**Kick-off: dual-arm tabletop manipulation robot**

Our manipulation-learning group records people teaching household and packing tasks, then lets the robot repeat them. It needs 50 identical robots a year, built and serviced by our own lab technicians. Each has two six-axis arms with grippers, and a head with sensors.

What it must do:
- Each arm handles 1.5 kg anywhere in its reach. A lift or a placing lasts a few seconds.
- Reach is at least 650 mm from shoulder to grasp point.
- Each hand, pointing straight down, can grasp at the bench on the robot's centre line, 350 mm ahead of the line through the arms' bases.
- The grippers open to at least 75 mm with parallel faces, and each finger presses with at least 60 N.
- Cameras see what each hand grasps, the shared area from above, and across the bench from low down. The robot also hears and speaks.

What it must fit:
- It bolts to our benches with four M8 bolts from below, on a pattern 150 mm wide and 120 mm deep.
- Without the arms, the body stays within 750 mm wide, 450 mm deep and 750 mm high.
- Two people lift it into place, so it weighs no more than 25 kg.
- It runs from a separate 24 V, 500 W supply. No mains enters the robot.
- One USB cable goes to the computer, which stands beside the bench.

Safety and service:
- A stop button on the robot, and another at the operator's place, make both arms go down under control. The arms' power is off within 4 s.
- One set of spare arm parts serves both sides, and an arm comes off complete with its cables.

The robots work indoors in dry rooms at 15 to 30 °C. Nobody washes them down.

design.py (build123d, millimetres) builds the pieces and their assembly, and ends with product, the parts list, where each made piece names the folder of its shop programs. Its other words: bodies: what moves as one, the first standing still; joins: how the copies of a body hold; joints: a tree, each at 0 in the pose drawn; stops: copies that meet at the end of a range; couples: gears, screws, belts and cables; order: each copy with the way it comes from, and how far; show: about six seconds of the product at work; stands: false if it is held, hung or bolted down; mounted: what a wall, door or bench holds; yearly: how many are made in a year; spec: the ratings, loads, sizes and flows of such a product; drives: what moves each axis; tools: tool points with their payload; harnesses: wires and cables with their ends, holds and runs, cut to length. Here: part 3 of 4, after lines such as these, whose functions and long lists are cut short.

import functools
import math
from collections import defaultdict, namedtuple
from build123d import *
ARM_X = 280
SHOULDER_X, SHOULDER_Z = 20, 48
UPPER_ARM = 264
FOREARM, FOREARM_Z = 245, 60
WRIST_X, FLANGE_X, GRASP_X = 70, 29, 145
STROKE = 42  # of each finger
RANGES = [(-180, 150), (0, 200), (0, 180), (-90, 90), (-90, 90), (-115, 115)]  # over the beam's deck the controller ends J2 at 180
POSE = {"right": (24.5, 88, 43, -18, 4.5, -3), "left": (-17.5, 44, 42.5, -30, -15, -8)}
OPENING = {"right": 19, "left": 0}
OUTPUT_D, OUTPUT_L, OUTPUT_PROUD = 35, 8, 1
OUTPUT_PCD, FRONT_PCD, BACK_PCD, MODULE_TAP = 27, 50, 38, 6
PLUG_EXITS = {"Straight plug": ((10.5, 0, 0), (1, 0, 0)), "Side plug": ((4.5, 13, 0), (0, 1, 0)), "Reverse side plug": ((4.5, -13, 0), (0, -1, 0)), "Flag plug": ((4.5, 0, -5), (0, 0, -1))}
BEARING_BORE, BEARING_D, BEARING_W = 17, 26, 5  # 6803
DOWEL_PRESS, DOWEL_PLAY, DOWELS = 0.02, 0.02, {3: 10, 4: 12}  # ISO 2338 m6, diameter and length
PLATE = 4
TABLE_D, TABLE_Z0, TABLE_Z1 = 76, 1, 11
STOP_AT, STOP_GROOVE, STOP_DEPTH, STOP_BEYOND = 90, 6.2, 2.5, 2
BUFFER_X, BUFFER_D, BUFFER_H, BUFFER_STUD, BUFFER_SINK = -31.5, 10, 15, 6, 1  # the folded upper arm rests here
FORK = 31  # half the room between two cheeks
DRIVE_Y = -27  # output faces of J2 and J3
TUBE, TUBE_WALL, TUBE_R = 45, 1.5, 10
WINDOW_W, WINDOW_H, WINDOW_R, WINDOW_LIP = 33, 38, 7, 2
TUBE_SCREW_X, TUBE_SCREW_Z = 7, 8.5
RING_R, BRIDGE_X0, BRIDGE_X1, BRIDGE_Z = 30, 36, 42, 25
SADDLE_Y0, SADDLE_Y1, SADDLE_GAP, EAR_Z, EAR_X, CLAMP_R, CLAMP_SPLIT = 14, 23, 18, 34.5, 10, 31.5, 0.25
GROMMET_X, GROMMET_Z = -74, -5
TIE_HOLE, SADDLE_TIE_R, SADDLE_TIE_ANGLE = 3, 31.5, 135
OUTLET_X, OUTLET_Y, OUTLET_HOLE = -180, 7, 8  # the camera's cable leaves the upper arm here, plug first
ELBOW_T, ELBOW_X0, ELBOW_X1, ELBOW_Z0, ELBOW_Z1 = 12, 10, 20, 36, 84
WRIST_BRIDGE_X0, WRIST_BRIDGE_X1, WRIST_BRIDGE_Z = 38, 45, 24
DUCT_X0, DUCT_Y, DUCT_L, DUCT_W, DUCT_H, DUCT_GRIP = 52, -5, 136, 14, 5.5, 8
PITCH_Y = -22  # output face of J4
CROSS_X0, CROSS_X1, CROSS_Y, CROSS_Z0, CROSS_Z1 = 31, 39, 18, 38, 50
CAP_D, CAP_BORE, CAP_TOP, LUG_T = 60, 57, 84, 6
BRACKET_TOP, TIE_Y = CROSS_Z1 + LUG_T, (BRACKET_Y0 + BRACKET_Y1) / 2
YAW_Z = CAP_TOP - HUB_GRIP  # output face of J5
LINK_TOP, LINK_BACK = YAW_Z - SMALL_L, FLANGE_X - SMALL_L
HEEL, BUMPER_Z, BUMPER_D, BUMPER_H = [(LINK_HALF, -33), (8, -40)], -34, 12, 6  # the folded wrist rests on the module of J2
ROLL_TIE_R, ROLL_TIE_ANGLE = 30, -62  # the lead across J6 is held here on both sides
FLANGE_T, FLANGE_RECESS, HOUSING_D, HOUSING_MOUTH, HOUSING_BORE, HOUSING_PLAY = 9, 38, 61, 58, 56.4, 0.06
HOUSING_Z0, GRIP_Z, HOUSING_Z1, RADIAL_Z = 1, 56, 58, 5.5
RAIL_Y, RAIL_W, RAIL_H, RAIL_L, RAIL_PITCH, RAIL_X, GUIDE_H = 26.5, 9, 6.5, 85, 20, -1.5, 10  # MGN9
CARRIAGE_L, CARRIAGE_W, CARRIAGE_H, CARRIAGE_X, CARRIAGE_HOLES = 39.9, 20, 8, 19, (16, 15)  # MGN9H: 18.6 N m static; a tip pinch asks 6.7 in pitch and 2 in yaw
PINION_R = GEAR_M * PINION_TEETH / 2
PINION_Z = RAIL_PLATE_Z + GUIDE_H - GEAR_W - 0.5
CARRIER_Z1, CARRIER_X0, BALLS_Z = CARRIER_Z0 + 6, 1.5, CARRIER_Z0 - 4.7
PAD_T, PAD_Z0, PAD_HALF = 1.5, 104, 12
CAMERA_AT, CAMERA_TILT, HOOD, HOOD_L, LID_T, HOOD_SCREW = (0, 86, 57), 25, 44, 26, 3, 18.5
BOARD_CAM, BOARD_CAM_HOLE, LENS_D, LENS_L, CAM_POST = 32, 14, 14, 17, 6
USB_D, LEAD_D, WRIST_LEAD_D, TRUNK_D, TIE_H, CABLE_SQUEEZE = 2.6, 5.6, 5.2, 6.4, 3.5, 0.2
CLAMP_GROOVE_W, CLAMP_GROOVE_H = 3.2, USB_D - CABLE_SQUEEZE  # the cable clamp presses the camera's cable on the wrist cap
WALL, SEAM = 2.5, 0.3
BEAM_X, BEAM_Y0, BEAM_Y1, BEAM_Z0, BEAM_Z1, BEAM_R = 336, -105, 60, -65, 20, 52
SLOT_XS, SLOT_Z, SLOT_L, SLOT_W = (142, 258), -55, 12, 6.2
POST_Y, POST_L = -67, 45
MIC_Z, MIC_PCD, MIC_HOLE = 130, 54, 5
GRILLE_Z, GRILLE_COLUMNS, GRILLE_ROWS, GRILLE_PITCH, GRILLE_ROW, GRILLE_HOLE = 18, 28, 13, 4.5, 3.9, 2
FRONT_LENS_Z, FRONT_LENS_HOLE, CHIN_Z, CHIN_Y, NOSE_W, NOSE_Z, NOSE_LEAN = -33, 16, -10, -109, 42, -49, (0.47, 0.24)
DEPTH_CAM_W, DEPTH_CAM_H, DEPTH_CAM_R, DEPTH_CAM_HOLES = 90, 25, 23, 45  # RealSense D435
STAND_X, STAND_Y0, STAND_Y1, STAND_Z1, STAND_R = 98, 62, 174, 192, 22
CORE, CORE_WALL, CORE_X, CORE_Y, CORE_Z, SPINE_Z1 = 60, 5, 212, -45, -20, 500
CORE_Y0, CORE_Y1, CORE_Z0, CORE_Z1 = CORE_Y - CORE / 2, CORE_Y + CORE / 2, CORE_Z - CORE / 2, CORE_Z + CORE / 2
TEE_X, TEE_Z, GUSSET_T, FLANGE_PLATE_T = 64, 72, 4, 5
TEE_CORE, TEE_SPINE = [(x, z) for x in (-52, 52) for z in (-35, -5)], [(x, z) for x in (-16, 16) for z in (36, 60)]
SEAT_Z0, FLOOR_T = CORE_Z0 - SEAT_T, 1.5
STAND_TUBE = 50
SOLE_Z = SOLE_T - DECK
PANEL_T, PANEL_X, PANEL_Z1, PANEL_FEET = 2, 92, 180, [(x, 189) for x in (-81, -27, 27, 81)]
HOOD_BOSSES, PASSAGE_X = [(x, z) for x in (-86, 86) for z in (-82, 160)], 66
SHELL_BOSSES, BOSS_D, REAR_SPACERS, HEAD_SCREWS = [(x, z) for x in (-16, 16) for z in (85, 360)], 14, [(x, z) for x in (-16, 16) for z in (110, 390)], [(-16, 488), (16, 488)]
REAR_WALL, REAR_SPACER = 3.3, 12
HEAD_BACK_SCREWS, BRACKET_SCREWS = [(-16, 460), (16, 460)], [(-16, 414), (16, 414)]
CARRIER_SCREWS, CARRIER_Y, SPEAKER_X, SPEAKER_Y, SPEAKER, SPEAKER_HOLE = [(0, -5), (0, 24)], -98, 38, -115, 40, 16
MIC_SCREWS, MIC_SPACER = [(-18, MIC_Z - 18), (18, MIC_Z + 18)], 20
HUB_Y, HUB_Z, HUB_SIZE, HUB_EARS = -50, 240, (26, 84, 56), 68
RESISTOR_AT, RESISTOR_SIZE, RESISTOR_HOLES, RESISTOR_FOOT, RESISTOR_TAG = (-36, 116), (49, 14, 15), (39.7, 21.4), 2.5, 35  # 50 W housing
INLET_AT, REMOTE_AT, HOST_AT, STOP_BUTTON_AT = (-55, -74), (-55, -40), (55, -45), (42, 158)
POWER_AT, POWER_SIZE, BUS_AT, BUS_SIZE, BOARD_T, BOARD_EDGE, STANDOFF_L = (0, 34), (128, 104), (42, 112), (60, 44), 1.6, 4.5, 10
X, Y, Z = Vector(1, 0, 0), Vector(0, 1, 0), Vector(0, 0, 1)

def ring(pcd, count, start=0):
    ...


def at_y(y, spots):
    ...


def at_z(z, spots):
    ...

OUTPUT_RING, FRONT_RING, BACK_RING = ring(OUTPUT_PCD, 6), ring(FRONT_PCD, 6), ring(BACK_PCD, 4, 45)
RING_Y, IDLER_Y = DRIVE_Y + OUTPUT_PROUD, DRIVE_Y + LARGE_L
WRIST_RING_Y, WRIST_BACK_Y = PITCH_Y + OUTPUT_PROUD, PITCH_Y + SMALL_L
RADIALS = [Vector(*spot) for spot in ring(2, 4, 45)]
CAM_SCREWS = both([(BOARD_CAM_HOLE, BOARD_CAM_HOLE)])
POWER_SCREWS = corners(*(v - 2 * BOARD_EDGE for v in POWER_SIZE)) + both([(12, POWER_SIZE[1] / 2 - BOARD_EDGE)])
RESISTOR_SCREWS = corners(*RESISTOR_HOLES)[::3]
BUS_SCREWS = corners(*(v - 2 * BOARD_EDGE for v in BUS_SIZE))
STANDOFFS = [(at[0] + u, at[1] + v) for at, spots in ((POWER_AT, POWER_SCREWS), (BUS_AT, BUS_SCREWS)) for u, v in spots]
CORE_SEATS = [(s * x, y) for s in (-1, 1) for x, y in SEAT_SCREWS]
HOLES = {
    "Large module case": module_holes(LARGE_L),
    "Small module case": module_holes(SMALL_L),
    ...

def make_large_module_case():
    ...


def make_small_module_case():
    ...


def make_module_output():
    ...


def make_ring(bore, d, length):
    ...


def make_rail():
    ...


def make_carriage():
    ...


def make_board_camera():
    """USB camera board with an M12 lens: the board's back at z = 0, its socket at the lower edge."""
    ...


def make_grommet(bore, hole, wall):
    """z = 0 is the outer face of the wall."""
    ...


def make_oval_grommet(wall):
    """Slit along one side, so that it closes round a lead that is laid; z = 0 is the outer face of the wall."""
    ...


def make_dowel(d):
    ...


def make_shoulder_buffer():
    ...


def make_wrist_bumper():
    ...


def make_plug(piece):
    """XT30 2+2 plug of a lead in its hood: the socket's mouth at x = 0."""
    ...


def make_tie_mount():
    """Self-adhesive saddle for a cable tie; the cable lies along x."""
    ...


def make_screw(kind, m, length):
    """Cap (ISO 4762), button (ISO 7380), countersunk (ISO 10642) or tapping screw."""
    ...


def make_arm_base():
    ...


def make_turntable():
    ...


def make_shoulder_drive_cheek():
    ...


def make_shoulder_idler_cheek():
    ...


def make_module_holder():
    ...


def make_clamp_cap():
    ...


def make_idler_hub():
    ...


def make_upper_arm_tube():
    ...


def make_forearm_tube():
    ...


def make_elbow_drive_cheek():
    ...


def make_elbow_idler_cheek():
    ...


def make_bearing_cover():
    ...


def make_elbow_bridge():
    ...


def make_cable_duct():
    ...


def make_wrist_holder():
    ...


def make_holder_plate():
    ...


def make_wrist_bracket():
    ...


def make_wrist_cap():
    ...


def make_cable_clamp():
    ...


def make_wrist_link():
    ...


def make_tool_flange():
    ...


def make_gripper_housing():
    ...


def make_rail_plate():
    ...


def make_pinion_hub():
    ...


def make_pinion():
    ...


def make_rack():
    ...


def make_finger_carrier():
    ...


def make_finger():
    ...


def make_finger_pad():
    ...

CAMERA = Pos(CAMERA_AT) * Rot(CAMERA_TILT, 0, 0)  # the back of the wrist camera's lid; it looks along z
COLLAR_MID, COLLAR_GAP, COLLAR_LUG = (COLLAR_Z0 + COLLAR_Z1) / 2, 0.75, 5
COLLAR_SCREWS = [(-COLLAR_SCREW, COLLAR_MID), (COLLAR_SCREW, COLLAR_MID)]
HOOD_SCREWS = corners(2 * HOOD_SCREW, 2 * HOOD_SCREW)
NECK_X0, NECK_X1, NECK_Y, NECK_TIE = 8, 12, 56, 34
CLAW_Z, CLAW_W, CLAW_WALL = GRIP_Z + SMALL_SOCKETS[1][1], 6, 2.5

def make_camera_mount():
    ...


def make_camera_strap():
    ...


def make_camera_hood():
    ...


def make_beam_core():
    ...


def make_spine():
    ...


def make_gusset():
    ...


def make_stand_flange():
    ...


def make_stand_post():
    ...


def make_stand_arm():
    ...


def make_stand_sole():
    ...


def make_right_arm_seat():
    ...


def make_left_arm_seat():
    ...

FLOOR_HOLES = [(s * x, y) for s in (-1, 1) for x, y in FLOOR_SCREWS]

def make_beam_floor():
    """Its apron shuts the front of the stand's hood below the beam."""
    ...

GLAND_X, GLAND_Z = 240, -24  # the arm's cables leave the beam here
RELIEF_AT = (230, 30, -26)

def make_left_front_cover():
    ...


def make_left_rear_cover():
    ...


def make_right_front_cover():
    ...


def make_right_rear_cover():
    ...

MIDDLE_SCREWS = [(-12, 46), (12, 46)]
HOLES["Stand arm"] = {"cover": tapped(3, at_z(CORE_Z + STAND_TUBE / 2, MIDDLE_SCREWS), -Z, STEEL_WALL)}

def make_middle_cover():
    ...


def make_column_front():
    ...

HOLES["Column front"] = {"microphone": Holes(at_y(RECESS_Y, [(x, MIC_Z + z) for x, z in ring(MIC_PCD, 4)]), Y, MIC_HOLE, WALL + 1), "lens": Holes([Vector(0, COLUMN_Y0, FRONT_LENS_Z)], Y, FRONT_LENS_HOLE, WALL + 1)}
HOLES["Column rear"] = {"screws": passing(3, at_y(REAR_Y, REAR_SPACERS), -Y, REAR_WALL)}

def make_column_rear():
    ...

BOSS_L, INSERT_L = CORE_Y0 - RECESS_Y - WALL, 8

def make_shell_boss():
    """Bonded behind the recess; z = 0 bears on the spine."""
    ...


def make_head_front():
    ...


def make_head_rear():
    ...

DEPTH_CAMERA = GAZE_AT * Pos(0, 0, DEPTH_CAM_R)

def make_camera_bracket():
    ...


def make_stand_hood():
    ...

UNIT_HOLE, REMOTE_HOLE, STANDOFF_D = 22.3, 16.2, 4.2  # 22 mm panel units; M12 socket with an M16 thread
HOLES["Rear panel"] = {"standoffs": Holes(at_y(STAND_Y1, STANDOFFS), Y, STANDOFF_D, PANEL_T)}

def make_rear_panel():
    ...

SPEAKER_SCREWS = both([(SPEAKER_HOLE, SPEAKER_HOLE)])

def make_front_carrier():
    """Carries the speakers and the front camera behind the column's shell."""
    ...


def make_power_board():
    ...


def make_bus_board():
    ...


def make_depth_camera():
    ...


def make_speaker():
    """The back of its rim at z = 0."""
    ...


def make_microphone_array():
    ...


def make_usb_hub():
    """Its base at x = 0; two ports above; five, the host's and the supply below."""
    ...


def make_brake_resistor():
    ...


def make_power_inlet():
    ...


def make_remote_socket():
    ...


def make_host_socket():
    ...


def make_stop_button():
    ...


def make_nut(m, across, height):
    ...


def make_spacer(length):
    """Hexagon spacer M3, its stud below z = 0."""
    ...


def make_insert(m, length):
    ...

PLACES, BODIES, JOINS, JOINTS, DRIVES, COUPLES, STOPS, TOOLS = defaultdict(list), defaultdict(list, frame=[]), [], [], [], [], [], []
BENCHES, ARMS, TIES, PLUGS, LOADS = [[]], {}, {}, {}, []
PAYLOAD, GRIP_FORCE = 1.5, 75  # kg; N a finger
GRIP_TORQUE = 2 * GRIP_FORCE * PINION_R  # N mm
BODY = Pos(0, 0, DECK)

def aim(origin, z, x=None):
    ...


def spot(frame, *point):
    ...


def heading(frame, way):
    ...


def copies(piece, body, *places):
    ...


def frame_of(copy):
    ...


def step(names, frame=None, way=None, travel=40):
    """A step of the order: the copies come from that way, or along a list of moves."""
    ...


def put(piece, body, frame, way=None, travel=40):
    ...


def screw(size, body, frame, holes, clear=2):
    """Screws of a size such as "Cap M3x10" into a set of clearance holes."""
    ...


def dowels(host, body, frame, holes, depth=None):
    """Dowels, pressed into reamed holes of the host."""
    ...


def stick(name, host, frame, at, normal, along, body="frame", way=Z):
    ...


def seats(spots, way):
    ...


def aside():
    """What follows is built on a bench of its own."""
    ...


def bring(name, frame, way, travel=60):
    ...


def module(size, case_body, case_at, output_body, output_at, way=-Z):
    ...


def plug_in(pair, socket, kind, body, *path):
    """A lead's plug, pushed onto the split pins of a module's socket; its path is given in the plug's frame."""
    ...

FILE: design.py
def inserts(piece, host, places):
    names = copies(piece, "frame", *places)
    step(names, places[0], Z, 12)
    JOINS.extend([name, host, "press"] for name in names)  # knurled and melted in


def link_frames(hand, angles=None):
    q = angles or POSE[hand]
    frames = [BODY * Pos(ARM_X if hand == "left" else -ARM_X, 0, 0) * Rot(0, 0, -90)]
    for move in (Rot(0, 0, q[0]), Pos(SHOULDER_X, 0, SHOULDER_Z) * Rot(0, q[1], 0), Pos(-UPPER_ARM, 0, 0) * Rot(0, -q[2], 0),
                 Pos(FOREARM, 0, FOREARM_Z) * Rot(0, -q[3], 0), Pos(WRIST_X, 0, 0) * Rot(0, 0, q[4]), Pos(FLANGE_X, 0, 0) * Rot(q[5], 0, 0)):
        frames.append(frames[-1] * move)
    return frames


def build_frame():
    sole, post = put("Stand sole", "frame", BODY), put("Stand post", "frame", BODY, Z)
    arm, flange = put("Stand arm", "frame", BODY, Z, 60), put("Stand flange", "frame", BODY, -Y)
    JOINS.extend([[post, sole, "weld"], [arm, post, "weld"], [flange, arm, "weld"]])  # MIG, 3 mm fillets
    put("Beam core", "frame", BODY, -Y)
    screw("Cap M5x10", "frame", BODY, seats(at_y(CORE_Y1 + FLANGE_PLATE_T, TEE_CORE), -Y))
    put("Spine", "frame", BODY, -Y, 70)
    screw("Cap M5x10", "frame", BODY, seats(at_y(CORE_Y1 + FLANGE_PLATE_T, TEE_SPINE), -Y))
    put("Gusset", "frame", BODY, -Y)
    screw("Cap M5x10", "frame", BODY, HOLES["Gusset"]["screws"])
    for piece, spots in (("Right arm seat", CORE_SEATS[:4]), ("Left arm seat", CORE_SEATS[4:])):
        put(piece, "frame", BODY, -Z, 20)
        screw("Cap M5x12", "frame", BODY, seats(at_z(CORE_Z0 + CORE_WALL, spots), -Z))


def bond(tube, spigot, body, end):
    """A spigot is bonded in its tube, in a jig that keeps the axes parallel; the screws go in while the epoxy is wet and are tightened once it has cured."""
    JOINS.append([spigot, tube, "glue"])
    for s in (-1, 1):
        screw("Button M4x6", body, frame_of(tube), HOLES[tube.rsplit("-", 1)[0]][f"{end} {s}"])


def build_drive(name, at, body, output_at, output_body, second_plug):
    """A large module is plugged in the hand and laid into its holder, the slack going back into the tube; the idler hub goes on its back."""
    aside()
    pair = module("Large", body, at * aim((0, DRIVE_Y, 0), -Y, -X), output_body, output_at * aim((0, DRIVE_Y, 0), -Y, X))
    plug_in(pair, 0, "Straight", body)
    plug_in(pair, 1, second_plug, body)
    bring(name, at, [Y * 1.5, X * 45])
    screw("Countersunk M3x8", body, at, HOLES["Module holder"]["module"])
    put("Clamp cap", body, at, X)
    screw("Cap M2.5x16", body, at, HOLES["Clamp cap"]["screws"])
    hub_at = at * aim((0, IDLER_Y, 0), Y, X)
    hub = put("Idler hub", body, hub_at, Z, 15)
    screw("Countersunk M3x8", body, hub_at, HOLES["Idler hub"]["module"])
    return pair, hub


def build_idler(piece, at, body, hub, hub_body):
    """The bearing is pressed onto its hub, and the cheek slides over it."""
    seat = at * aim((0, FORK, 0), Y)
    rings = copies("Bearing outer ring", body, seat) + copies("Bearing inner ring", hub_body, seat)
    step(rings, at, Y, 10)
    JOINS.append([rings[1], hub, "press"])
    put(piece, body, at, Y, 15)


def build_gripper(hand, tool, body):
    pinion_body, gap = f"{hand} pinion", OPENING[hand]
    turned = tool * Rot(0, 0, 90 - math.degrees(gap / PINION_R))
    aside()
    housing = put("Gripper housing", body, tool)
    pair = module("Small", body, tool * Pos(0, 0, GRIP_Z), pinion_body, turned * Pos(0, 0, GRIP_Z))
    aside()
    hub, pinion = put("Pinion hub", pinion_body, turned), put("Pinion", pinion_body, turned * Pos(0, 0, PINION_Z), Z, 12)
    JOINS.append([pinion, hub, "press"])
    bring(f"{hand} pinion on its hub", tool, Z, 20)
    screw("Countersunk M3x8", pinion_body, turned, HOLES["Pinion hub"]["output"])
    aside()
    put("Rail plate", body, tool)
    carriages = copies("Carriage", body, tool, tool * Rot(0, 0, 180))
    step(carriages, tool, Z, 10)
    screw("Button M3x5", body, tool, HOLES["Rail plate"]["carriage"])
    bring(f"{hand} rail plate", tool, Z, 10)
    screw("Countersunk M3x12", body, tool, HOLES["Rail plate"]["module"])
    screw("Countersunk M3x14", body, tool, HOLES["Rail plate"]["ridge"])
    grip, pads = f"{hand} grip", []
    JOINTS.append({"name": grip, "type": "hinge", "on": body, "moves": pinion_body, "at": spot(tool, 0, 0, GRIP_Z - OUTPUT_L / 2), "axis": heading(tool, -Z),
                   "range": [math.degrees((s - gap) / PINION_R) for s in (0, STROKE)]})
    DRIVES.append({"joint": grip, "by": pair, "rated": GRIP_TORQUE / 1000, "peak": 1.5, "speed": 300})  # held to this by its current limit; the guides bear the module's rated 3 N m
    jaws = [(f"{hand} jaw {k + 1}", tool * Rot(0, 0, 180 * k) * Pos(gap, 0, 0)) for k in range(2)]
    for (jaw, at), carriage in zip(jaws, carriages):
        aside()
        rack = put("Rack", jaw, at)
        stop = screw("Cap M2x3", jaw, at, HOLES["Rack"]["stop"])
        bring(f"{jaw} rack", at, Z, 15)
        COUPLES.append({"follows": jaw, "drive": grip, "ratio": math.radians(PINION_R), "between": [rack, pinion]})
        STOPS.append({"joint": jaw, "at": STROKE - gap, "between": [stop, carriage]})
    for jaw, at in jaws:
        aside()
        put("Finger carrier", jaw, at)
        put("Rail", jaw, at, -Z, 10)
        screw("Cap M3x8", jaw, at, HOLES["Rail"]["screws"])
        bring(f"{jaw} carrier", at, X, 85)
        screw("Cap M2.5x8", jaw, at, HOLES["Finger carrier"]["rack"])
        aside()
        finger, pad = put("Finger", jaw, at), put("Finger pad", jaw, at, -X, 5)
        JOINS.append([pad, finger, "glue"])
        LOADS.append({"on": finger, "newtons": GRIP_FORCE, "way": heading(at, X), "at": spot(at, PAD_T, 0, GRASP_X)})
        pads.append(pad)
        bring(f"{jaw} finger", at, X, 40)
        screw("Cap M3x10", jaw, at, HOLES["Finger"]["screws"])
        JOINTS.append({"name": jaw, "type": "slide", "on": body, "moves": jaw, "at": spot(at, CARRIAGE_X - gap, RAIL_Y, BALLS_Z), "axis": heading(at, X), "range": [-gap, STROKE - gap]})
    STOPS.extend({"joint": f"{hand} jaw {k}", "at": -gap, "between": pads} for k in (1, 2))
    bring(f"{hand} gripper", tool, Z, 15)
    for k in range(len(RADIALS)):
        screw("Button M3x8", body, tool, HOLES["Gripper housing"][f"radial {k}"])
    TOOLS.append({"on": housing, "at": spot(tool, 0, 0, GRASP_X), "payload_kg": PAYLOAD})
    LOADS.append({"on": finger, "newtons": round(9.81 * PAYLOAD), "way": [0, 0, -1], "at": spot(at, PAD_T, 0, GRASP_X)})
    return pair, housing


def build_wrist_camera(hand, tool, body, housing):
    aside()
    lid = tool * CAMERA
    mount, camera = put("Camera mount", body, tool), put("Board camera", body, lid * Pos(0, 0, LID_T + CAM_POST), Z, 15)
    screw("Tapping 2.2x6.5", body, lid, seats(at_z(LID_T + CAM_POST + BOARD_T, CAM_SCREWS), -Z))
    bring(f"{hand} wrist camera", tool, Y, 40)
    strap = put("Camera strap", body, tool, -Y)
    JOINS.extend([half, housing, "clamp"] for half in (mount, strap))
    screw("Tapping 2.9x13", body, tool, seats(at_y(COLLAR_LUG, COLLAR_SCREWS), -Y))
    return mount, strap, camera

def build_arm(hand):
    f = link_frames(hand)
    b = ["frame", *(f"{hand} {link}" for link in ("shoulder", "upper arm", "forearm", "wrist bracket", "wrist", "hand"))]
    shoulder, elbow, wrist = f[1] * Pos(SHOULDER_X, 0, SHOULDER_Z), f[2] * Pos(-UPPER_ARM, 0, 0) * Rot(0, 180, 0), f[3] * Pos(FOREARM, 0, FOREARM_Z)
    cap, tool, base = f[4] * Pos(WRIST_X, 0, 0), f[6] * aim((0, 0, 0), X, Y), f[0] * Rot(0, 0, 90 if hand == "right" else -90)
    m, face = {}, Pos(0, 0, OUTPUT_PROUD - PLATE)
    aside()
    put("Arm base", b[0], base)
    m[1] = module("Large", b[0], base * face, b[1], f[1] * face)
    screw("Countersunk M3x8", b[0], base, HOLES["Arm base"]["module"])
    screw("Cap M3x8", b[0], f[0], seats(at_z(0, ring(FRONT_PCD, 1, STOP_AT)), -Z))
    bring(f"{hand} base", base, Z, 20)
    screw("Cap M5x10", b[0], base, HOLES["Arm base"]["foot"])
    for socket in range(2):
        plug_in(m[1], socket, "Straight", b[0])
    aside()
    table = put("Turntable", b[1], f[1])
    for s in (-1, 1):
        dowels(table, b[1], f[1], HOLES["Turntable"][f"dowel {s}"])
    put("Shoulder buffer", b[1], f[1] * Pos(BUFFER_X, 0, TABLE_Z1 - BUFFER_SINK), Z, 10)
    bring(f"{hand} turntable", f[1], Z, 15)
    screw("Cap M3x10", b[1], f[1], HOLES["Turntable"]["output"])
    put("Shoulder drive cheek", b[1], shoulder, -Y, 15)
    screw("Button M4x12", b[1], shoulder, HOLES["Shoulder drive cheek"]["foot"])
    aside()
    upper = put("Upper arm tube", b[2], f[2] * Pos(BRIDGE_X1 - UPPER_ARM, 0, 0))
    for at, tube_end in ((f[2], "far"), (elbow, "near")):
        holder = put("Module holder", b[2], at, X, 25)
        bond(upper, holder, b[2], tube_end)
    m[2], shoulder_hub = build_drive(f"{hand} shoulder drive", f[2], b[2], shoulder, b[1], "Straight")
    m[3], elbow_hub = build_drive(f"{hand} elbow drive", elbow, b[2], f[3], b[3], "Flag")
    grommet = put("Arm grommet", b[2], f[2] * aim((GROMMET_X, TUBE / 2, GROMMET_Z), Y, X), Z, 8)
    outlet = put("Camera grommet", b[2], f[2] * aim((OUTLET_X, OUTLET_Y, -TUBE / 2), -Z), Z, 8)
    bring(f"{hand} upper arm", f[2], Y, 15)
    screw("Cap M3x10", b[1], shoulder, HOLES["Shoulder drive cheek"]["output"])
    build_idler("Shoulder idler cheek", shoulder, b[1], shoulder_hub, b[2])
    screw("Button M4x12", b[1], shoulder, HOLES["Shoulder idler cheek"]["foot"])
    put("Elbow drive cheek", b[3], f[3], -Y, 15)
    screw("Cap M3x10", b[3], f[3], HOLES["Elbow drive cheek"]["output"])
    aside()
    bridge = put("Elbow bridge", b[3], f[3])
    for s in (-1, 1):
        dowels(bridge, b[3], f[3], HOLES["Elbow bridge"][f"dowel {s}"])
    fore = put("Forearm tube", b[3], f[3] * Pos(ELBOW_X1, 0, FOREARM_Z), X, 20)
    bond(fore, bridge, b[3], "near")
    aside()
    wrist_holder = put("Wrist holder", b[3], wrist)
    stick(f"{hand} wrist holder", wrist_holder, wrist, (-WRIST_BRIDGE_X1 - TUBE_SCREW_X, WINDOW_W / 2, 0), -Y, X, b[3], [Z * 5, -X * 20])
    bring(f"{hand} wrist holder", wrist, X, 20)
    bond(fore, wrist_holder, b[3], "far")
    bring(f"{hand} forearm", f[3], Y, 15)
    screw("Cap M4x12", b[3], f[3], HOLES["Elbow drive cheek"]["bridge"])
    build_idler("Elbow idler cheek", f[3], b[3], elbow_hub, b[2])
    screw("Button M4x20", b[3], f[3], HOLES["Elbow idler cheek"]["bridge"])
    put("Bearing cover", b[3], f[3], Y, 10)
    screw("Button M3x6", b[3], f[3], HOLES["Bearing cover"]["screws"])
    aside()
    m[4] = module("Small", b[3], wrist * aim((0, PITCH_Y, 0), -Y, -X), b[4], f[4] * aim((0, PITCH_Y, 0), -Y, X))
    plug_in(m[4], 0, "Straight", b[3])
    plug_in(m[4], 1, "Flag", b[3])
    bring(f"{hand} pitch drive", wrist, [Y * 1.5, X * 45])
    screw("Countersunk M3x8", b[3], wrist, HOLES["Wrist holder"]["module"])
    plate = put("Holder plate", b[3], wrist, Y, 10)
    for holes in HOLES["Holder plate"].values():
        screw("Button M3x8", b[3], wrist, holes)
    aside()
    bracket = put("Wrist bracket", b[4], f[4])
    dowels(bracket, b[4], f[4], HOLES["Wrist bracket"]["dowel"])
    bring(f"{hand} wrist bracket", f[4], -Y, 55)
    screw("Cap M3x10", b[4], f[4], HOLES["Wrist bracket"]["output"])
    aside()
    link = put("Wrist link", b[5], f[5])
    m[5] = module("Small", b[5], f[5] * Pos(0, 0, YAW_Z), b[4], cap * Pos(0, 0, YAW_Z), Z)
    screw("Button M3x8", b[5], f[5], HOLES["Wrist link"]["head"])
    m[6] = module("Small", b[5], f[5] * aim((FLANGE_X, 0, 0), X, Y), b[6], tool, Z)
    screw("Countersunk M3x8", b[5], f[5], HOLES["Wrist link"]["roll"])
    for k in (5, 6):
        screw("Cap M3x5", b[5], frame_of(m[k][0]), seats(at_z(-OUTPUT_PROUD, FRONT_RING[:1]), -Z))  # the stops of J5 and J6
    JOINS.append([put("Wrist bumper", b[5], f[5] * aim((LINK_BACK - PLATE, 0, BUMPER_Z), -X), Z, 5), link, "glue"])  # its own adhesive
    put("Wrist cap", b[4], cap, Z)
    screw("Button M3x10", b[4], cap, seats(at_z(CAP_TOP, OUTPUT_RING[:1]), -Z))
    bring(f"{hand} wrist", cap, [Z * 5, X * 30])
    screw("Button M4x16", b[4], cap, HOLES["Wrist cap"]["lug"])
    clamp = put("Cable clamp", b[4], cap, Z, 10)  # over the camera's cable
    screw("Button M3x12", b[4], cap, HOLES["Cable clamp"]["screws"])
    aside()
    dowels(put("Tool flange", b[6], tool), b[6], tool, HOLES["Tool flange"]["dowel"], DOWELS[3] - (HOUSING_D - HOUSING_MOUTH) / 2)
    bring(f"{hand} tool flange", tool, Z, 10)
    screw("Cap M3x8", b[6], tool, HOLES["Tool flange"]["output"])
    m[7], housing = build_gripper(hand, tool, b[6])
    for socket in range(2):
        plug_in(m[5], socket, "Side", b[5], X * 12, Y * 40)
        plug_in(m[6], socket, ("Side", "Reverse side")[socket], b[5])
    plug_in(m[7], 1, "Reverse side", b[6])
    mount, strap, camera = build_wrist_camera(hand, tool, b[6], housing)
    axes = [(Z, (0, 0, -7)), (Y, (0, DRIVE_Y + 4, 0)), (-Y, (0, DRIVE_Y + 4, 0)), (-Y, (0, PITCH_Y + 4, 0)), (Z, (0, 0, YAW_Z - 4)), (X, (-4, 0, 0))]
    for k, ((way, at), limits, angle) in enumerate(zip(axes, RANGES, POSE[hand]), 1):
        JOINTS.append({"name": f"{hand} J{k}", "type": "hinge", "on": b[k - 1], "moves": b[k], "at": spot(f[k], *at), "axis": heading(f[k], way), "range": [v - angle for v in limits]})
        DRIVES.append({"joint": f"{hand} J{k}", "by": m[k], **({"rated": 9, "peak": 27, "speed": 220} if k < 4 else {"rated": 3, "peak": 7, "speed": 300})})
    ARMS[hand] = dict(frames=f, bodies=b, cases={k: pair[0] for k, pair in m.items()}, grommet=grommet, outlet=outlet, holder=holder, fore=fore, plate=plate, bracket=bracket,
                      cap=cap, clamp=clamp, link=link, tool=tool, mount=mount, strap=strap, camera=camera)


def close_arm(hand):
    """What goes on over the camera's cable."""
    arm = ARMS[hand]
    f, b, lid = arm["frames"], arm["bodies"], arm["tool"] * CAMERA
    arm["duct"] = put("Cable duct", b[3], f[3] * Pos(DUCT_X0, DUCT_Y, FOREARM_Z + TUBE / 2), Z, 10)
    JOINS.append([arm["duct"], arm["fore"], "glue"])  # acrylic transfer tape
    put("Camera hood", b[6], lid, Z, 25)
    screw("Tapping 2.2x9.5", b[6], lid, seats(at_z(0, HOOD_SCREWS), Z))


def on_panel(at, off=0):
    return BODY * aim((at[0], STAND_Y1 - off, at[1]), -Y, X)


def facing(x, y, z):
    return BODY * aim((x, y, z), -Y, X)


def build_electrics():
    aside()
    panel = put("Rear panel", "frame", BODY)
    posts = copies("Standoff", "frame", *(on_panel(at, -PANEL_T) for at in STANDOFFS))
    step(posts, BODY, Y, 15)
    JOINS.extend([post, panel, "press"] for post in posts)  # self-clinching
    resistor = on_panel(RESISTOR_AT)
    put("Brake resistor", "frame", resistor, Z, 20)
    screw("Cap M3x8", "frame", resistor, seats(at_z(RESISTOR_FOOT, RESISTOR_SCREWS), -Z))
    step(copies("Nut M3", "frame", *(resistor * aim(at, -Z) for at in at_z(-PANEL_T, RESISTOR_SCREWS))), resistor, -Z, 10)
    for piece, at, spots in (("Power board", POWER_AT, POWER_SCREWS), ("Bus board", BUS_AT, BUS_SCREWS)):
        put(piece, "frame", on_panel(at, STANDOFF_L - PANEL_T), Z)
        screw("Button M3x6", "frame", on_panel(at, STANDOFF_L - PANEL_T), seats(at_z(BOARD_T, spots), -Z))
    for piece, at, nut in (("Power inlet", INLET_AT, "Panel nut"), ("Remote socket", REMOTE_AT, "Socket nut"), ("Host socket", HOST_AT, "Panel nut"), ("Stop button", STOP_BUTTON_AT, "Panel nut")):
        put(piece, "frame", on_panel(at), -Z, 35)
        put(nut, "frame", on_panel(at), Z, 35)
    bring("rear panel", BODY, Y, 60)
    screw("Cap M4x8", "frame", BODY, seats(at_z(SOLE_Z + PANEL_T, PANEL_FEET), -Z))
    put("USB hub", "frame", BODY * Pos(CORE / 2, HUB_Y, HUB_Z), X, 20)
    screw("Button M3x8", "frame", BODY * Pos(2, 0, 0), HOLES["Spine"]["hub"])
    step(copies("Spacer M3x20", "frame", *(facing(x, CORE_Y0, z) for x, z in MIC_SCREWS)), BODY, -Y, 10)
    put("Microphone array", "frame", facing(0, CORE_Y0 - MIC_SPACER, MIC_Z), Z, 15)
    screw("Button M3x6", "frame", BODY, seats(at_y(CORE_Y0 - MIC_SPACER - BOARD_T, MIC_SCREWS), Y))
    aside()
    put("Front carrier", "frame", BODY)
    for s in (-1, 1):
        put("Speaker", "frame", facing(s * SPEAKER_X, SPEAKER_Y, GRILLE_Z), Z, 20)
        screw("Tapping 2.9x9.5", "frame", facing(s * SPEAKER_X, SPEAKER_Y, GRILLE_Z), seats(at_z(2, SPEAKER_SCREWS), -Z))
    put("Board camera", "frame", facing(0, CARRIER_Y - CAM_POST, FRONT_LENS_Z) * Rot(0, 0, 180), Z, 20)
    screw("Tapping 2.2x6.5", "frame", facing(0, CARRIER_Y - CAM_POST, FRONT_LENS_Z), seats(at_z(BOARD_T, CAM_SCREWS), -Z))
    bring("front carrier", BODY, -Y, 20)
    screw("Cap M4x12", "frame", BODY, seats(at_y(CORE_Y0 - GUSSET_T - 3, CARRIER_SCREWS), Y))
    aside()
    put("Camera bracket", "frame", BODY)
    put("Depth camera", "frame", BODY * DEPTH_CAMERA, Z, 20)
    screw("Button M3x5", "frame", BODY * DEPTH_CAMERA * Pos(0, 0, -PANEL_T), HOLES["Depth camera"]["back"])
    bring("head camera", BODY, -Y, 20)
    screw("Cap M4x8", "frame", BODY, seats(at_y(CORE_Y0 - PANEL_T, BRACKET_SCREWS), Y))
    step(copies("Spacer M3x12", "frame", *(BODY * aim(at, Y, X) for at in at_y(CORE_Y1, REAR_SPACERS))), BODY, Y, 10)
    step(copies("Spacer M3x45", "frame", *(BODY * Pos(s * ARM_X, POST_Y, CORE_Z0) for s in (-1, 1))), BODY, Z, 10)


def beam_cover_on(hand, end):
    s, (y, way) = (1 if hand == "left" else -1), ((BEAM_Y0 + 3, Y) if end == "front" else (BEAM_Y1 - 3, -Y))
    put(f"{hand.title()} {end} cover", "frame", BODY, -way, 110 if end == "front" else 62)
    screw("Button M3x8", "frame", BODY, seats(at_y(y, [(s * x, SLOT_Z) for x in SLOT_XS]), way))
    if end == "front":
        screw("Countersunk M3x10", "frame", BODY, seats([Vector(s * ARM_X, POST_Y, 0)], -Z))
    else:
        ARMS[hand]["gland"] = put("Beam grommet", "frame", BODY * aim((s * GLAND_X, BEAM_Y1, GLAND_Z), Y, Z), Z, 8)


def stick_tie_mounts():
    for hand, s in (("right", -1), ("left", 1)):
        arm = ARMS[hand]
        stick(f"{hand} pitch", arm["plate"], arm["frames"][3], (FOREARM, WRIST_BACK_Y + 3, FOREARM_Z), Y, X, arm["bodies"][3])
        stick(f"{hand} elbow", arm["holder"], arm["frames"][2], ((BRIDGE_X0 + BRIDGE_X1) / 2 - UPPER_ARM, -20, -BRIDGE_Z), -Z, Y, arm["bodies"][2])
        stick(f"{hand} forearm", arm["fore"], arm["frames"][3], (DUCT_X0 - 24, DUCT_Y, FOREARM_Z + TUBE / 2), Z, X, arm["bodies"][3])
        for name, x, z in (("near feed", 115, -38), ("far feed", 195, -38), ("camera", 105, -5)):
            stick(f"{hand} {name}", "Beam core-1", BODY, (s * x, CORE_Y1, z), Y, X)
    stick("right riser", "Spine-1", BODY, (0, CORE_Y1, 140), Y, X)
    for name, y, z in (("left riser", -60, 100), ("loom", -38, 90), ("head", -55, 400)):
        stick(name, "Spine-1", BODY, (CORE / 2, y, z), X, Z)
    stick("stand", "Stand arm-1", BODY, (STAND_TUBE / 2, 55, -8), X, Y)


def close_body():
    for hand in POSE:
        beam_cover_on(hand, "front")
    put("Middle cover", "frame", BODY, Z, 30)
    screw("Cap M3x8", "frame", BODY, seats(at_z(CORE_Z + STAND_TUBE / 2 + 3, MIDDLE_SCREWS), -Z))
    aside()
    shell, places = put("Column front", "frame", BODY), [BODY * aim(at, -Y) for at in at_y(CORE_Y0, SHELL_BOSSES)]
    bosses = copies("Shell boss", "frame", *places)
    step(bosses, BODY, Y, 30)
    for boss, place in zip(bosses, places):
        JOINS.append([boss, shell, "glue"])  # solvent cement
        inserts("Insert M4", boss, [place * Rot(180, 0, 0)])
    bring("column front", BODY, -Y, 60)
    screw("Cap M4x70", "frame", BODY, HOLES["Spine"]["shell"], 25)
    aside()
    inserts("Insert M4", put("Head front", "frame", BODY), [BODY * aim(at, Y) for at in at_y(CORE_Y0, HEAD_SCREWS)])
    bring("head front", BODY, -Y, 115)
    screw("Cap M4x70", "frame", BODY, HOLES["Spine"]["head"])
    put("Column rear", "frame", BODY, Y, 85)
    screw("Button M3x8", "frame", BODY, HOLES["Column rear"]["screws"])
    put("Head rear", "frame", BODY, Y, 85)
    screw("Cap M4x12", "frame", BODY, seats(at_y(CORE_Y1 + 5, HEAD_BACK_SCREWS), -Y))
    aside()
    inserts("Insert M3", put("Stand hood", "frame", BODY), [BODY * aim(at, Y) for at in at_y(STAND_Y1, HOOD_BOSSES)])
    bring("stand hood", BODY, Z, 300)
    screw("Cap M4x12", "frame", BODY, HOLES["Stand hood"]["feet"])  # with a driver 300 long, from above the hood
    screw("Button M3x6", "frame", BODY, seats(at_y(STAND_Y1 + PANEL_T, HOOD_BOSSES), -Y))


build_frame()
step(copies("Beam floor", "frame", BODY), BODY, -Y, 180)
screw("Button M3x6", "frame", BODY, seats(at_z(SEAT_Z0 - FLOOR_T, FLOOR_HOLES), Z))
for hand in POSE:
    build_arm(hand)
build_electrics()
for hand in POSE:
    beam_cover_on(hand, "rear")
stick_tie_mounts()
for hand in POSE:
    close_arm(hand)
close_body()

# ================================================================ wiring
# Outside the robot stand the computer, a sealed mains supply of 24 V 21 A with its own switch, and the operator's stop station; their cables end at the rear panel's sockets.
# 24 V, 21 A: inlet to the power board (Supply). The board feeds four rails:
#   each arm, behind a soft-start switch, a 7.5 A fuse and a relay: J1 to J6 and the gripper in a chain of AWG18 (9 A), each module with its own driver and encoders, and no brake;
#     an arm takes about 4 A to hold its load stretched out, and 7 A for the seconds in which all its axes run;
#   the brake resistor, behind a 3 A fuse: from 25.9 V a chopper gives it what the sinking arms feed back, up to 140 W (Brake);
#   the USB hub and the stop circuit, behind a 1.1 A fuse (Loom, Stop, Remote stop).
# 5 V from the hub: three board cameras 0.2 A each, depth camera 0.7 A, microphones and speakers 0.9 A, bus board 0.1 A.
# Each arm has its own CAN bus from the bus board, ended by 120 ohm there and in the gripper's module; its two wires are twisted before the lead is sleeved.
# Two stop channels run through the button on the panel and through the station, which stands beyond the arms' reach; without it they stay off.
# A stop tells the bus board at once (Stop signal), which sets the arms down in 2 s. One channel opens the soft-start switch after 2.9 s, the other the relays after 3.5 s,
#   whose rest contacts then short the arms through 1 ohm, as on loss of power, so that the motors brake a fall. Only the station's reset button brings power back.
# Leads come with their plugs on, and are threaded as the links go together; the order lists ends and wires apart
HARNESSES, WIRED = [], TIES["stand"]
USB3_D, ARM_FUSE, RESISTOR_OHMS = 4.2, 7.5, 4.7


def led(frame, *points):
    return [spot(frame, *point) for point in points]


def end(copy, by, at, out, row=None, **more):
    """A plug or terminal, given in its unit's own frame."""
    frame = frame_of(copy)
    return {"on": copy, "by": by, "at": spot(frame, *at), "out": heading(frame, out), **({"row": heading(frame, row)} if row else {}), **more}


def hub_plug(place, by="USB-A", s=-1):
    return end("USB hub-1", by, (HUB_SIZE[0] / 2, 11.5 * place, s * HUB_SIZE[2] / 2), s * Z, X if "USB" in by else Y, **({"keyed": "any port serves"} if by == "USB-A" else {}))


def camera_plug(camera, **more):
    return end(camera, "JST GH 4", (0, 2 - BOARD_CAM / 2, -2.3), -Y, X, **more)


def board_plug(board, ref, **more):
    return {"board": f"{board} board-1", "ref": ref, **more}


def hold(kind, copy, frame, at, along):
    return {kind: copy, "at": spot(frame, *at), "along": heading(frame, along)}


def tie(name, d):
    return hold("tie", TIES[name], frame_of(TIES[name]), (0, 0, TIE_H + d / 2), X)


def bush(grommet, wall):
    return hold("by", grommet, frame_of(grommet), (0, 0, -wall / 2), Z)


def round_axis(r, angle):
    """A point at that radius and angle, and the clockwise tangent there."""
    return ring(2 * r, 1, angle)[0], ring(2, 1, angle - 90)[0]


def fork(at, along):
    return {"at": spot(BODY, *at), "along": heading(BODY, along)}


def sleeved(*via):
    return {"via": list(via), "cover": "braid"}


def twisted(*via):
    return {"via": list(via), "cover": "twisted"}


def usb(a, b, amps, d=USB_D):
    return {"kind": "USB cable", "d": d, "from": a, "to": b, "amps": amps}


def harness(name, ends, runs, holds=None, after=WIRED, **conductors):
    HARNESSES.append({"name": name.capitalize(), "after": after, "ends": ends, "holds": holds or {}, "runs": runs, **conductors})


def lead(hand, signal_gauge, start=("a.1", "a.2", "a.3", "a.4"), colours=("black",) * 4):
    """The four wires of a module's lead, to the plug b; each lead bears all that the arm's fuse passes."""
    arm = hand.upper()
    wires = [("GND", 18, ARM_FUSE), (f"{arm}_24V", 18, ARM_FUSE), (f"{arm}_CANL", signal_gauge, 0.05), (f"{arm}_CANH", signal_gauge, 0.05)]
    return [[net, pin, f"b.{k}", f"AWG{size} silicone {colour}", current] for k, (pin, colour, (net, size, current)) in enumerate(zip(start, colours, wires), 1)]


def wire_arm(hand):
    arm, s = ARMS[hand], 1 if hand == "left" else -1
    f, m, tool, cap = arm["frames"], arm["cases"], arm["tool"], arm["cap"]
    elbow, wrist = f[2] * Pos(-UPPER_ARM, 0, 0), f[3] * Pos(FOREARM, 0, FOREARM_Z)
    beam = lambda *points: led(BODY, *((s * x, y, z) for x, y, z in points))
    if s > 0:
        ref, front, breakout, feed, riser = "J3", 0, (56, 108, 50), 190, [95, "riser", 168, *beam((48, -35, 30))]
        loop = led(f[0], (-100, -40, -40), (-140, -30, -55), (-160, -20, -20), (-125, -10, 25))
    else:
        ref, front, breakout, feed, riser = "J2", 1, (-48, 108, 50), 190, [75, "riser", 208, *beam((42, -12, 90))]
        loop = led(f[0], (-95, 25, -40), (-115, -15, -35), (-95, -20, 30))

    def module_plug(k, socket, **more):
        plug = PLUGS[m[k], socket]
        return {**end(plug, "XT30 2+2", *PLUG_EXITS[plug.split("-")[0]]), "on": m[k], "drawn": plug, "keyed": "both sockets of a module are alike", **more}

    harness(f"{hand} feed", {"power": board_plug("Power", ref, keyed="sleeve marked for its arm"), "bus": board_plug("Bus", ref, keyed="sleeve marked for its arm"), "b": module_plug(1, front)},
            [twisted("power", 40, "fork"), twisted("bus", 80 if s > 0 else 135, "fork"), sleeved("fork", feed, *beam((52, 62, 5), (70, 10, -30)), "near"), sleeved("near", 82, "far"), sleeved("far", 55, "b")],
            {"fork": fork(breakout, Y + Z * 0.4), "near": tie(f"{hand} near feed", LEAD_D), "far": tie(f"{hand} far feed", LEAD_D)},
            wires=lead(hand, 22, ("power.1", "power.2", "bus.1", "bus.2"), ("black", "red", "blue", "yellow")))

    in_duct = lambda x: hold("by", arm["duct"], f[3], (DUCT_X0 + x, DUCT_Y, FOREARM_Z + (TUBE + USB_D) / 2), X)
    coupling = lambda way, other: {"by": "USB-C", "at": spot(BODY, s * 165, 0, -5), "out": heading(BODY, X * s * way), "row": heading(BODY, Z), "mates": f"{hand.title()} {other}.coupling", "after": WIRED}
    harness(f"{hand} camera feed", {"hub": hub_plug(-1 if s > 0 else 3), "coupling": coupling(-1, "trunk")}, [["hub", *riser, *beam((62, -14, 16), (80, -8, 0)), "core", 44, "coupling"]],
            {"riser": tie(f"{hand} riser", USB_D), "core": tie(f"{hand} camera", USB_D)}, cables=[usb("hub", "coupling", 0.2)])

    holds = {"beam": bush(arm["gland"], WALL),
             "fork": hold("tie", f"{hand.title()} rear cover-1", BODY, (s * RELIEF_AT[0], *RELIEF_AT[1:]), Y + X * s * 0.7),
             "arm": bush(arm["grommet"], TUBE_WALL), "outlet": bush(arm["outlet"], TUBE_WALL), "elbow": tie(f"{hand} elbow", USB_D), "forearm": tie(f"{hand} forearm", USB_D),
             "duct in": in_duct(DUCT_GRIP / 2), "duct out": in_duct(DUCT_L - DUCT_GRIP / 2),
             "bracket": hold("tie", arm["bracket"], f[4], ((CROSS_X0 + CROSS_X1) / 2, TIE_Y, BRACKET_TOP + USB_D / 2), Y),
             "cap": hold("by", arm["clamp"], cap, (OUTPUT_RING[2][0], 0, CAP_TOP + CLAMP_GROOVE_H / 2), X), "mount": hold("tie", arm["mount"], tool, (0, NECK_Y + USB_D / 2, NECK_TIE), Z)}
    for name in ("fork", "bracket", "mount"):
        holds[name]["after"] = WIRED
    harness(f"{hand} trunk", {"a": module_plug(1, 1 - front, after=WIRED), "b": module_plug(2, 0), "coupling": coupling(1, "camera feed"), "camera": camera_plug(arm["camera"], after=WIRED)},
            [["coupling", 70, "fork"], sleeved("a", 38, "fork"), sleeved("fork", 31, "beam"),
             sleeved("beam", 330, *loop, *led(f[2], (GROMMET_X + 5, 15, -62), (GROMMET_X, 48, -32)), "arm"), sleeved("arm", 50, "b"),
             ["arm", 165, *led(f[2], (-140, -8, 8)), "outlet", 75, *led(elbow, (65, 8, -40)), "elbow", 225, *led(elbow, (25, -65, -22)), *led(f[3], (-5, -72, 45), (-5, -35, 88)), "forearm", 28.5, "duct in"],
             {"via": ["duct in", DUCT_L - DUCT_GRIP, "duct out"], "in": arm["duct"]},
             ["duct out", 165, *led(wrist, (-30, -15, 42), (0, -48, 62)), "bracket", 72, *led(f[4], (35, -15, 62), (38, -5, 78), (48, 0, 86)),
              "cap", 240, *led(cap, (18, 22, 88)), *led(f[5], (15, 62, 85), (32, 40, 62)), "mount", 26, "camera"]],
            holds, after=arm["holder"], wires=lead(hand, 22), cables=[{**usb("coupling", "camera", 0.2), "kind": "black USB robot cable"}])

    harness(f"{hand} upper arm", {"a": module_plug(2, 1), "b": module_plug(3, 0)}, [sleeved("a", 255, "b")], after=arm["holder"], wires=lead(hand, 22))
    (x, z), (u, w) = round_axis(SADDLE_TIE_R + (TIE_HOLE + WRIST_LEAD_D) / 2, SADDLE_TIE_ANGLE)
    harness(f"{hand} elbow", {"a": module_plug(3, 1), "b": module_plug(4, 0)},
            [sleeved("a", 21, "saddle"), sleeved("saddle", 340, *led(elbow, (0, 8, -34), (-24, 4, -26), (-38, 0, 0)), *led(f[3], (10, 0, 52), (120, 10, 72)), "holder"), sleeved("holder", 18, "b")],
            {"saddle": hold("tie", arm["holder"], frame_of(arm["holder"]), (x, SADDLE_Y0 - WRIST_LEAD_D / 2, z), (u, 0, w)), "holder": {**tie(f"{hand} wrist holder", WRIST_LEAD_D), "after": f"@{hand} pitch drive"}},
            after=f"@{hand} forearm", wires=lead(hand, 24))
    harness(f"{hand} pitch", {"a": module_plug(4, 1), "b": module_plug(5, 0)}, [sleeved("a", 34, "tie"), sleeved("tie", 195, *led(f[4], (40, 42, -15), (85, 48, -10), (100, 42, 25)), "b")],
            {"tie": tie(f"{hand} pitch", WRIST_LEAD_D)}, wires=lead(hand, 24))
    harness(f"{hand} yaw", {"a": module_plug(5, 1), "b": module_plug(6, 0)}, [sleeved("a", 57, *led(f[5], (30, 22, 33), (26, 27, 25), (5, 28, 24)), "b")], wires=lead(hand, 24))
    (on_link, along), (on_housing, _) = (round_axis(r + WRIST_LEAD_D / 2, ROLL_TIE_ANGLE) for r in (ROLL_TIE_R + TIE_HOLE / 2, (HOUSING_D - CABLE_SQUEEZE) / 2))
    harness(f"{hand} roll", {"a": module_plug(6, 1), "b": module_plug(7, 1)},
            [sleeved("a", 23, "link"), sleeved("link", 135, *led(f[5], (-8, -12, -46), (16, -28, -54), (40, -12, -46)), "claw"), sleeved("claw", 22.5, "b")],
            {"link": hold("tie", arm["link"], f[5], (LINK_BACK + WRIST_LEAD_D / 2, *on_link), (0, *along)), "claw": hold("by", arm["strap"], tool, (*on_housing, CLAW_Z), (*along, 0))},
            after=PLUGS[m[7], 1], wires=lead(hand, 24))


def wire_body():
    def straight(nets, colours, size, amps):
        return [[net, f"a.{k}", f"b.{k}", f"{size} {colour}", amps] for k, (net, colour) in enumerate(zip(nets, colours), 1)]

    harness("supply", {"a": end("Power inlet-1", "solder", (0, 0, 16), Z, X, pitch=8), "b": board_plug("Power", "J1")}, [twisted("a", 230, *led(BODY, (-52, 112, -40), (-36, 100, 25), (-12, 105, 66)), "b")],
            wires=straight(("GND", "+24V"), ("black", "red"), "AWG12 silicone", 21))
    tags = {name: end("Brake resistor-1", "solder", (s * RESISTOR_TAG, 0, RESISTOR_SIZE[2] / 2 + 1.25), Z) for name, s in (("b", 1), ("c", -1))}
    harness("brake", {"a": board_plug("Power", "J7"), **tags}, [twisted("a", 30, "fork"), ["fork", 70, "b"], ["fork", 70, "c"]], {"fork": fork((RESISTOR_AT[0], 130, 90), Z)},
            wires=[["BRAKE_24V", "a.1", "b.1", "AWG18 silicone red", 4], ["BRAKE", "a.2", "c.1", "AWG18 silicone blue", 4]])
    harness("stop", {"a": board_plug("Power", "J5"), "b": end("Stop button-1", "ferrule", (0, 0, 28), Z, X, pitch=5)}, [twisted("a", 205, *led(BODY, (80, 138, 40), (82, 126, 130)), "b")],
            wires=straight(("AUX_24V", "LINK_A", "AUX_24V", "LINK_B"), ("red", "orange", "brown", "yellow"), "AWG22", 0.1))
    harness("remote stop", {"a": board_plug("Power", "J8"), "b": end("Remote socket-1", "lead", (0, 0, 10), Z, X, pitch=1.8)}, [["a", 85, "b"]],
            wires=straight(("LINK_A", "LOOP_A", "LINK_B", "LOOP_B", "AUX_24V", "RESET_KEY"), ("white", "brown", "green", "yellow", "grey", "blue"), "AWG24", 0.1))
    harness("stop signal", {"a": board_plug("Power", "J6"), "b": board_plug("Bus", "J4")}, [twisted("a", 115, "b")], wires=straight(("RUN_SENSE", "GND", "CUT_SENSE"), ("white", "black", "grey"), "AWG24", 0.01))
    harness("loom", {"port": hub_plug(0), "uplink": hub_plug(1, "USB-C"), "hub": hub_plug(2, "pluggable 3.81 2"), "bus": board_plug("Bus", "J1"), "power": board_plug("Power", "J4", keyed="the only one that reaches"),
                     "host": end("Host socket-1", "USB-A", (0, 0, 24), Z, X)},
            [["port", 105, "upper"], ["uplink", 110, "upper"], twisted("hub", 120, "upper"), sleeved("upper", 160, *led(BODY, (38, -10, 18)), "lower"),
             ["lower", 95, "host"], twisted("lower", 112, "power"), ["lower", 205, *led(BODY, (40, 88, 40), (66, 105, 112)), "bus"]], {"upper": tie("loom", 7.6), "lower": tie("stand", 7.6)},
            wires=[["AUX_24V", "power.1", "hub.1", "AWG22 red", 0.6], ["GND", "power.2", "hub.2", "AWG22 black", 0.6]], cables=[usb("host", "uplink", 0.1, USB3_D), usb("port", "bus", 0.1)])
    harness("head camera", {"hub": hub_plug(0, s=1), "camera": end("Depth camera-1", "USB-C", (DEPTH_CAM_W / 2, 0, 9), X, Z, exit=heading(DEPTH_CAMERA, -Y))},
            [["hub", 115, "tie", 130, "camera"]], {"tie": tie("head", USB3_D)}, cables=[usb("hub", "camera", 0.7, USB3_D)])
    harness("front camera", {"hub": hub_plug(-2), "camera": camera_plug("Board camera-3")}, [["hub", 230, *led(BODY, (40, -80, 100), (8, -92, 55), (0, -102, 25)), "camera"]], cables=[usb("hub", "camera", 0.2)])
    harness("microphones", {"hub": hub_plug(-3), "array": end("Microphone array-1", "JST GH 4", (28, 0, -2.5), X, Y)}, [["hub", 70, "array"]], cables=[usb("hub", "array", 0.9)])
    for k, (name, s) in enumerate((("right", -1), ("left", 1)), 1):
        harness(f"{name} speaker", {"a": end("Microphone array-1", "JST PH 2", (8 * s, -27, -3), -Y, X, keyed="each on its own side"), "b": end(f"Speaker-{k}", "solder", (0, 13, -4), -Z, X, pitch=4)},
                [twisted("a", 100, "b")], wires=[[f"{name.upper()}_SOUND{sign}", f"a.{pin}", f"b.{pin}", f"AWG26 {colour}", 0.6] for pin, sign, colour in ((1, "+", "red"), (2, "-", "black"))])


for hand in POSE:
    wire_arm(hand)
wire_body()


def placed(piece, part):
    return [place * part for place in PLACES[piece]]


if __name__ == "__main__":
    assembly = Compound(children=[
        *placed("Arm base", make_arm_base()),  # Arm base
        *placed("Turntable", make_turntable()),  # Turntable
        *placed("Shoulder drive cheek", make_shoulder_drive_cheek()),  # Shoulder drive cheek
        *placed("Shoulder idler cheek", make_shoulder_idler_cheek()),  # Shoulder idler cheek
        *placed("Module holder", make_module_holder()),  # Module holder
        *placed("Clamp cap", make_clamp_cap()),  # Clamp cap
        *placed("Idler hub", make_idler_hub()),  # Idler hub
        *placed("Elbow drive cheek", make_elbow_drive_cheek()),  # Elbow drive cheek
        *placed("Elbow idler cheek", make_elbow_idler_cheek()),  # Elbow idler cheek
        *placed("Bearing cover", make_bearing_cover()),  # Bearing cover
        *placed("Elbow bridge", make_elbow_bridge()),  # Elbow bridge
        *placed("Wrist holder", make_wrist_holder()),  # Wrist holder
        *placed("Holder plate", make_holder_plate()),  # Holder plate
        *placed("Wrist bracket", make_wrist_bracket()),  # Wrist bracket
        *placed("Wrist cap", make_wrist_cap()),  # Wrist cap
        *placed("Cable clamp", make_cable_clamp()),  # Cable clamp
        *placed("Wrist link", make_wrist_link()),  # Wrist link
        *placed("Tool flange", make_tool_flange()),  # Tool flange
        *placed("Gripper housing", make_gripper_housing()),  # Gripper housing
        *placed("Finger carrier", make_finger_carrier()),  # Finger carrier
        *placed("Upper arm tube", make_upper_arm_tube()),  # Upper arm tube
        *placed("Forearm tube", make_forearm_tube()),  # Forearm tube
        *placed("Beam core", make_beam_core()),  # Beam core
        *placed("Spine", make_spine()),  # Spine
        *placed("Rail plate", make_rail_plate()),  # Rail plate
        *placed("Right arm seat", make_right_arm_seat()),  # Right arm seat
        *placed("Left arm seat", make_left_arm_seat()),  # Left arm seat
        *placed("Gusset", make_gusset()),  # Gusset
        *placed("Pinion hub", make_pinion_hub()),  # Pinion hub
        *placed("Pinion", make_pinion()),  # Pinion
        *placed("Rack", make_rack()),  # Rack
        *placed("Finger", make_finger()),  # Finger
        *placed("Camera mount", make_camera_mount()),  # Camera mount
        *placed("Camera strap", make_camera_strap()),  # Camera strap
        *placed("Camera hood", make_camera_hood()),  # Camera hood
        *placed("Front carrier", make_front_carrier()),  # Front carrier
        *placed("Cable duct", make_cable_duct()),  # Cable duct
        *placed("Finger pad", make_finger_pad()),  # Finger pad
        *placed("Stand sole", make_stand_sole()),  # Stand sole
        *placed("Stand post", make_stand_post()),  # Stand post
        *placed("Stand arm", make_stand_arm()),  # Stand arm
        *placed("Stand flange", make_stand_flange()),  # Stand flange
        *placed("Beam floor", make_beam_floor()),  # Beam floor
        *placed("Rear panel", make_rear_panel()),  # Rear panel
        *placed("Camera bracket", make_camera_bracket()),  # Camera bracket
        *placed("Left front cover", make_left_front_cover()),  # Left front cover
        *placed("Right front cover", make_right_front_cover()),  # Right front cover
        *placed("Left rear cover", make_left_rear_cover()),  # Left rear cover
        *placed("Right rear cover", make_right_rear_cover()),  # Right rear cover
        *placed("Middle cover", make_middle_cover()),  # Middle cover
        *placed("Head front", make_head_front()),  # Head front

        *placed("Head rear", make_head_rear()),  # Head rear
        *placed("Stand hood", make_stand_hood()),  # Stand hood
        *placed("Column front", make_column_front()),  # Column front
        *placed("Column rear", make_column_rear()),  # Column rear
        *placed("Shell boss", make_shell_boss()),  # Shell boss
        *placed("Power board", make_power_board()),  # Power board
        *placed("Bus board", make_bus_board()),  # Bus board
        *placed("Large module case", make_large_module_case()),  # Large module case
        *placed("Large module output", make_module_output()),  # Large module output
        *placed("Small module case", make_small_module_case()),  # Small module case
        *placed("Small module output", make_module_output()),  # Small module output
        *placed("Bearing inner ring", make_ring(BEARING_BORE, 19.9, BEARING_W)),  # Bearing inner ring
        *placed("Bearing outer ring", make_ring(20.4, BEARING_D, BEARING_W)),  # Bearing outer ring
        *placed("Rail", make_rail()),  # Rail
        *placed("Carriage", make_carriage()),  # Carriage
        *placed("Board camera", make_board_camera()),  # Board camera
        *placed("Depth camera", make_depth_camera()),  # Depth camera
        *placed("Speaker", make_speaker()),  # Speaker
        *placed("Microphone array", make_microphone_array()),  # Microphone array
        *placed("USB hub", make_usb_hub()),  # USB hub
        *placed("Brake resistor", make_brake_resistor()),  # Brake resistor
        *placed("Power inlet", make_power_inlet()),  # Power inlet
        *placed("Remote socket", make_remote_socket()),  # Remote socket
        *placed("Host socket", make_host_socket()),  # Host socket
        *placed("Stop button", make_stop_button()),  # Stop button
        *placed("Panel nut", make_nut(22, 26, 4)),  # Panel nut
        *placed("Socket nut", make_nut(16, 19, 3)),  # Socket nut
        *placed("Nut M3", make_nut(3, 5.5, 2.4)),  # Nut M3
        *placed("Standoff", make_ring(3, STANDOFF_D, STANDOFF_L)),  # Standoff
        *placed("Spacer M3x12", make_spacer(REAR_SPACER)),  # Spacer M3x12
        *placed("Spacer M3x20", make_spacer(MIC_SPACER)),  # Spacer M3x20
        *placed("Spacer M3x45", make_spacer(POST_L)),  # Spacer M3x45
        *placed("Insert M3", make_insert(3, 5)),  # Insert M3
        *placed("Insert M4", make_insert(4, INSERT_L)),  # Insert M4
        *placed("Arm grommet", make_oval_grommet(TUBE_WALL)),  # Arm grommet
        *placed("Camera grommet", make_grommet(USB_D - CABLE_SQUEEZE, OUTLET_HOLE, TUBE_WALL)),  # Camera grommet
        *placed("Beam grommet", make_oval_grommet(WALL)),  # Beam grommet
        *placed("Straight plug", make_plug("Straight plug")),  # Straight plug
        *placed("Side plug", make_plug("Side plug")),  # Side plug
        *placed("Reverse side plug", make_plug("Reverse side plug")),  # Reverse side plug
        *placed("Flag plug", make_plug("Flag plug")),  # Flag plug
        *placed("Tie mount", make_tie_mount()),  # Tie mount
        *placed("Shoulder buffer", make_shoulder_buffer()),  # Shoulder buffer
        *placed("Wrist bumper", make_wrist_bumper()),  # Wrist bumper
        *placed("Dowel 3x10", make_dowel(3)),  # Dowel 3x10
        *placed("Dowel 4x12", make_dowel(4)),  # Dowel 4x12
        *placed("Button screw M3x10", make_screw("Button", 3, 10)),  # Button screw M3x10
        *placed("Button screw M3x12", make_screw("Button", 3, 12)),  # Button screw M3x12
        *placed("Button screw M3x5", make_screw("Button", 3, 5)),  # Button screw M3x5
        *placed("Button screw M3x6", make_screw("Button", 3, 6)),  # Button screw M3x6
        *placed("Button screw M3x8", make_screw("Button", 3, 8)),  # Button screw M3x8
        *placed("Button screw M4x12", make_screw("Button", 4, 12)),  # Button screw M4x12
        *placed("Button screw M4x16", make_screw("Button", 4, 16)),  # Button screw M4x16
        *placed("Button screw M4x20", make_screw("Button", 4, 20)),  # Button screw M4x20
        *placed("Button screw M4x6", make_screw("Button", 4, 6)),  # Button screw M4x6
        *placed("Cap screw M2.5x16", make_screw("Cap", 2.5, 16)),  # Cap screw M2.5x16
        *placed("Cap screw M2.5x8", make_screw("Cap", 2.5, 8)),  # Cap screw M2.5x8
        *placed("Cap screw M2x3", make_screw("Cap", 2, 3)),  # Cap screw M2x3
        *placed("Cap screw M3x10", make_screw("Cap", 3, 10)),  # Cap screw M3x10
        *placed("Cap screw M3x5", make_screw("Cap", 3, 5)),  # Cap screw M3x5
        *placed("Cap screw M3x8", make_screw("Cap", 3, 8)),  # Cap screw M3x8
        *placed("Cap screw M4x12", make_screw("Cap", 4, 12)),  # Cap screw M4x12
        *placed("Cap screw M4x70", make_screw("Cap", 4, 70)),  # Cap screw M4x70
        *placed("Cap screw M4x8", make_screw("Cap", 4, 8)),  # Cap screw M4x8
        *placed("Cap screw M5x10", make_screw("Cap", 5, 10)),  # Cap screw M5x10
        *placed("Cap screw M5x12", make_screw("Cap", 5, 12)),  # Cap screw M5x12
        *placed("Countersunk screw M3x10", make_screw("Countersunk", 3, 10)),  # Countersunk screw M3x10
        *placed("Countersunk screw M3x12", make_screw("Countersunk", 3, 12)),  # Countersunk screw M3x12
        *placed("Countersunk screw M3x14", make_screw("Countersunk", 3, 14)),  # Countersunk screw M3x14
        *placed("Countersunk screw M3x8", make_screw("Countersunk", 3, 8)),  # Countersunk screw M3x8
        *placed("Tapping screw 2.2x6.5", make_screw("Tapping", 2.2, 6.5)),  # Tapping screw 2.2x6.5
        *placed("Tapping screw 2.2x9.5", make_screw("Tapping", 2.2, 9.5)),  # Tapping screw 2.2x9.5
        *placed("Tapping screw 2.9x13", make_screw("Tapping", 2.9, 13)),  # Tapping screw 2.9x13
        *placed("Tapping screw 2.9x9.5", make_screw("Tapping", 2.9, 9.5)),  # Tapping screw 2.9x9.5
    ])


def made(folder, material, finish):
    name = folder.replace("_", " ").capitalize()
    return {"folder": folder, "material": material, "finish": finish, **({"threads": threads(name)} if threads(name) else {})}
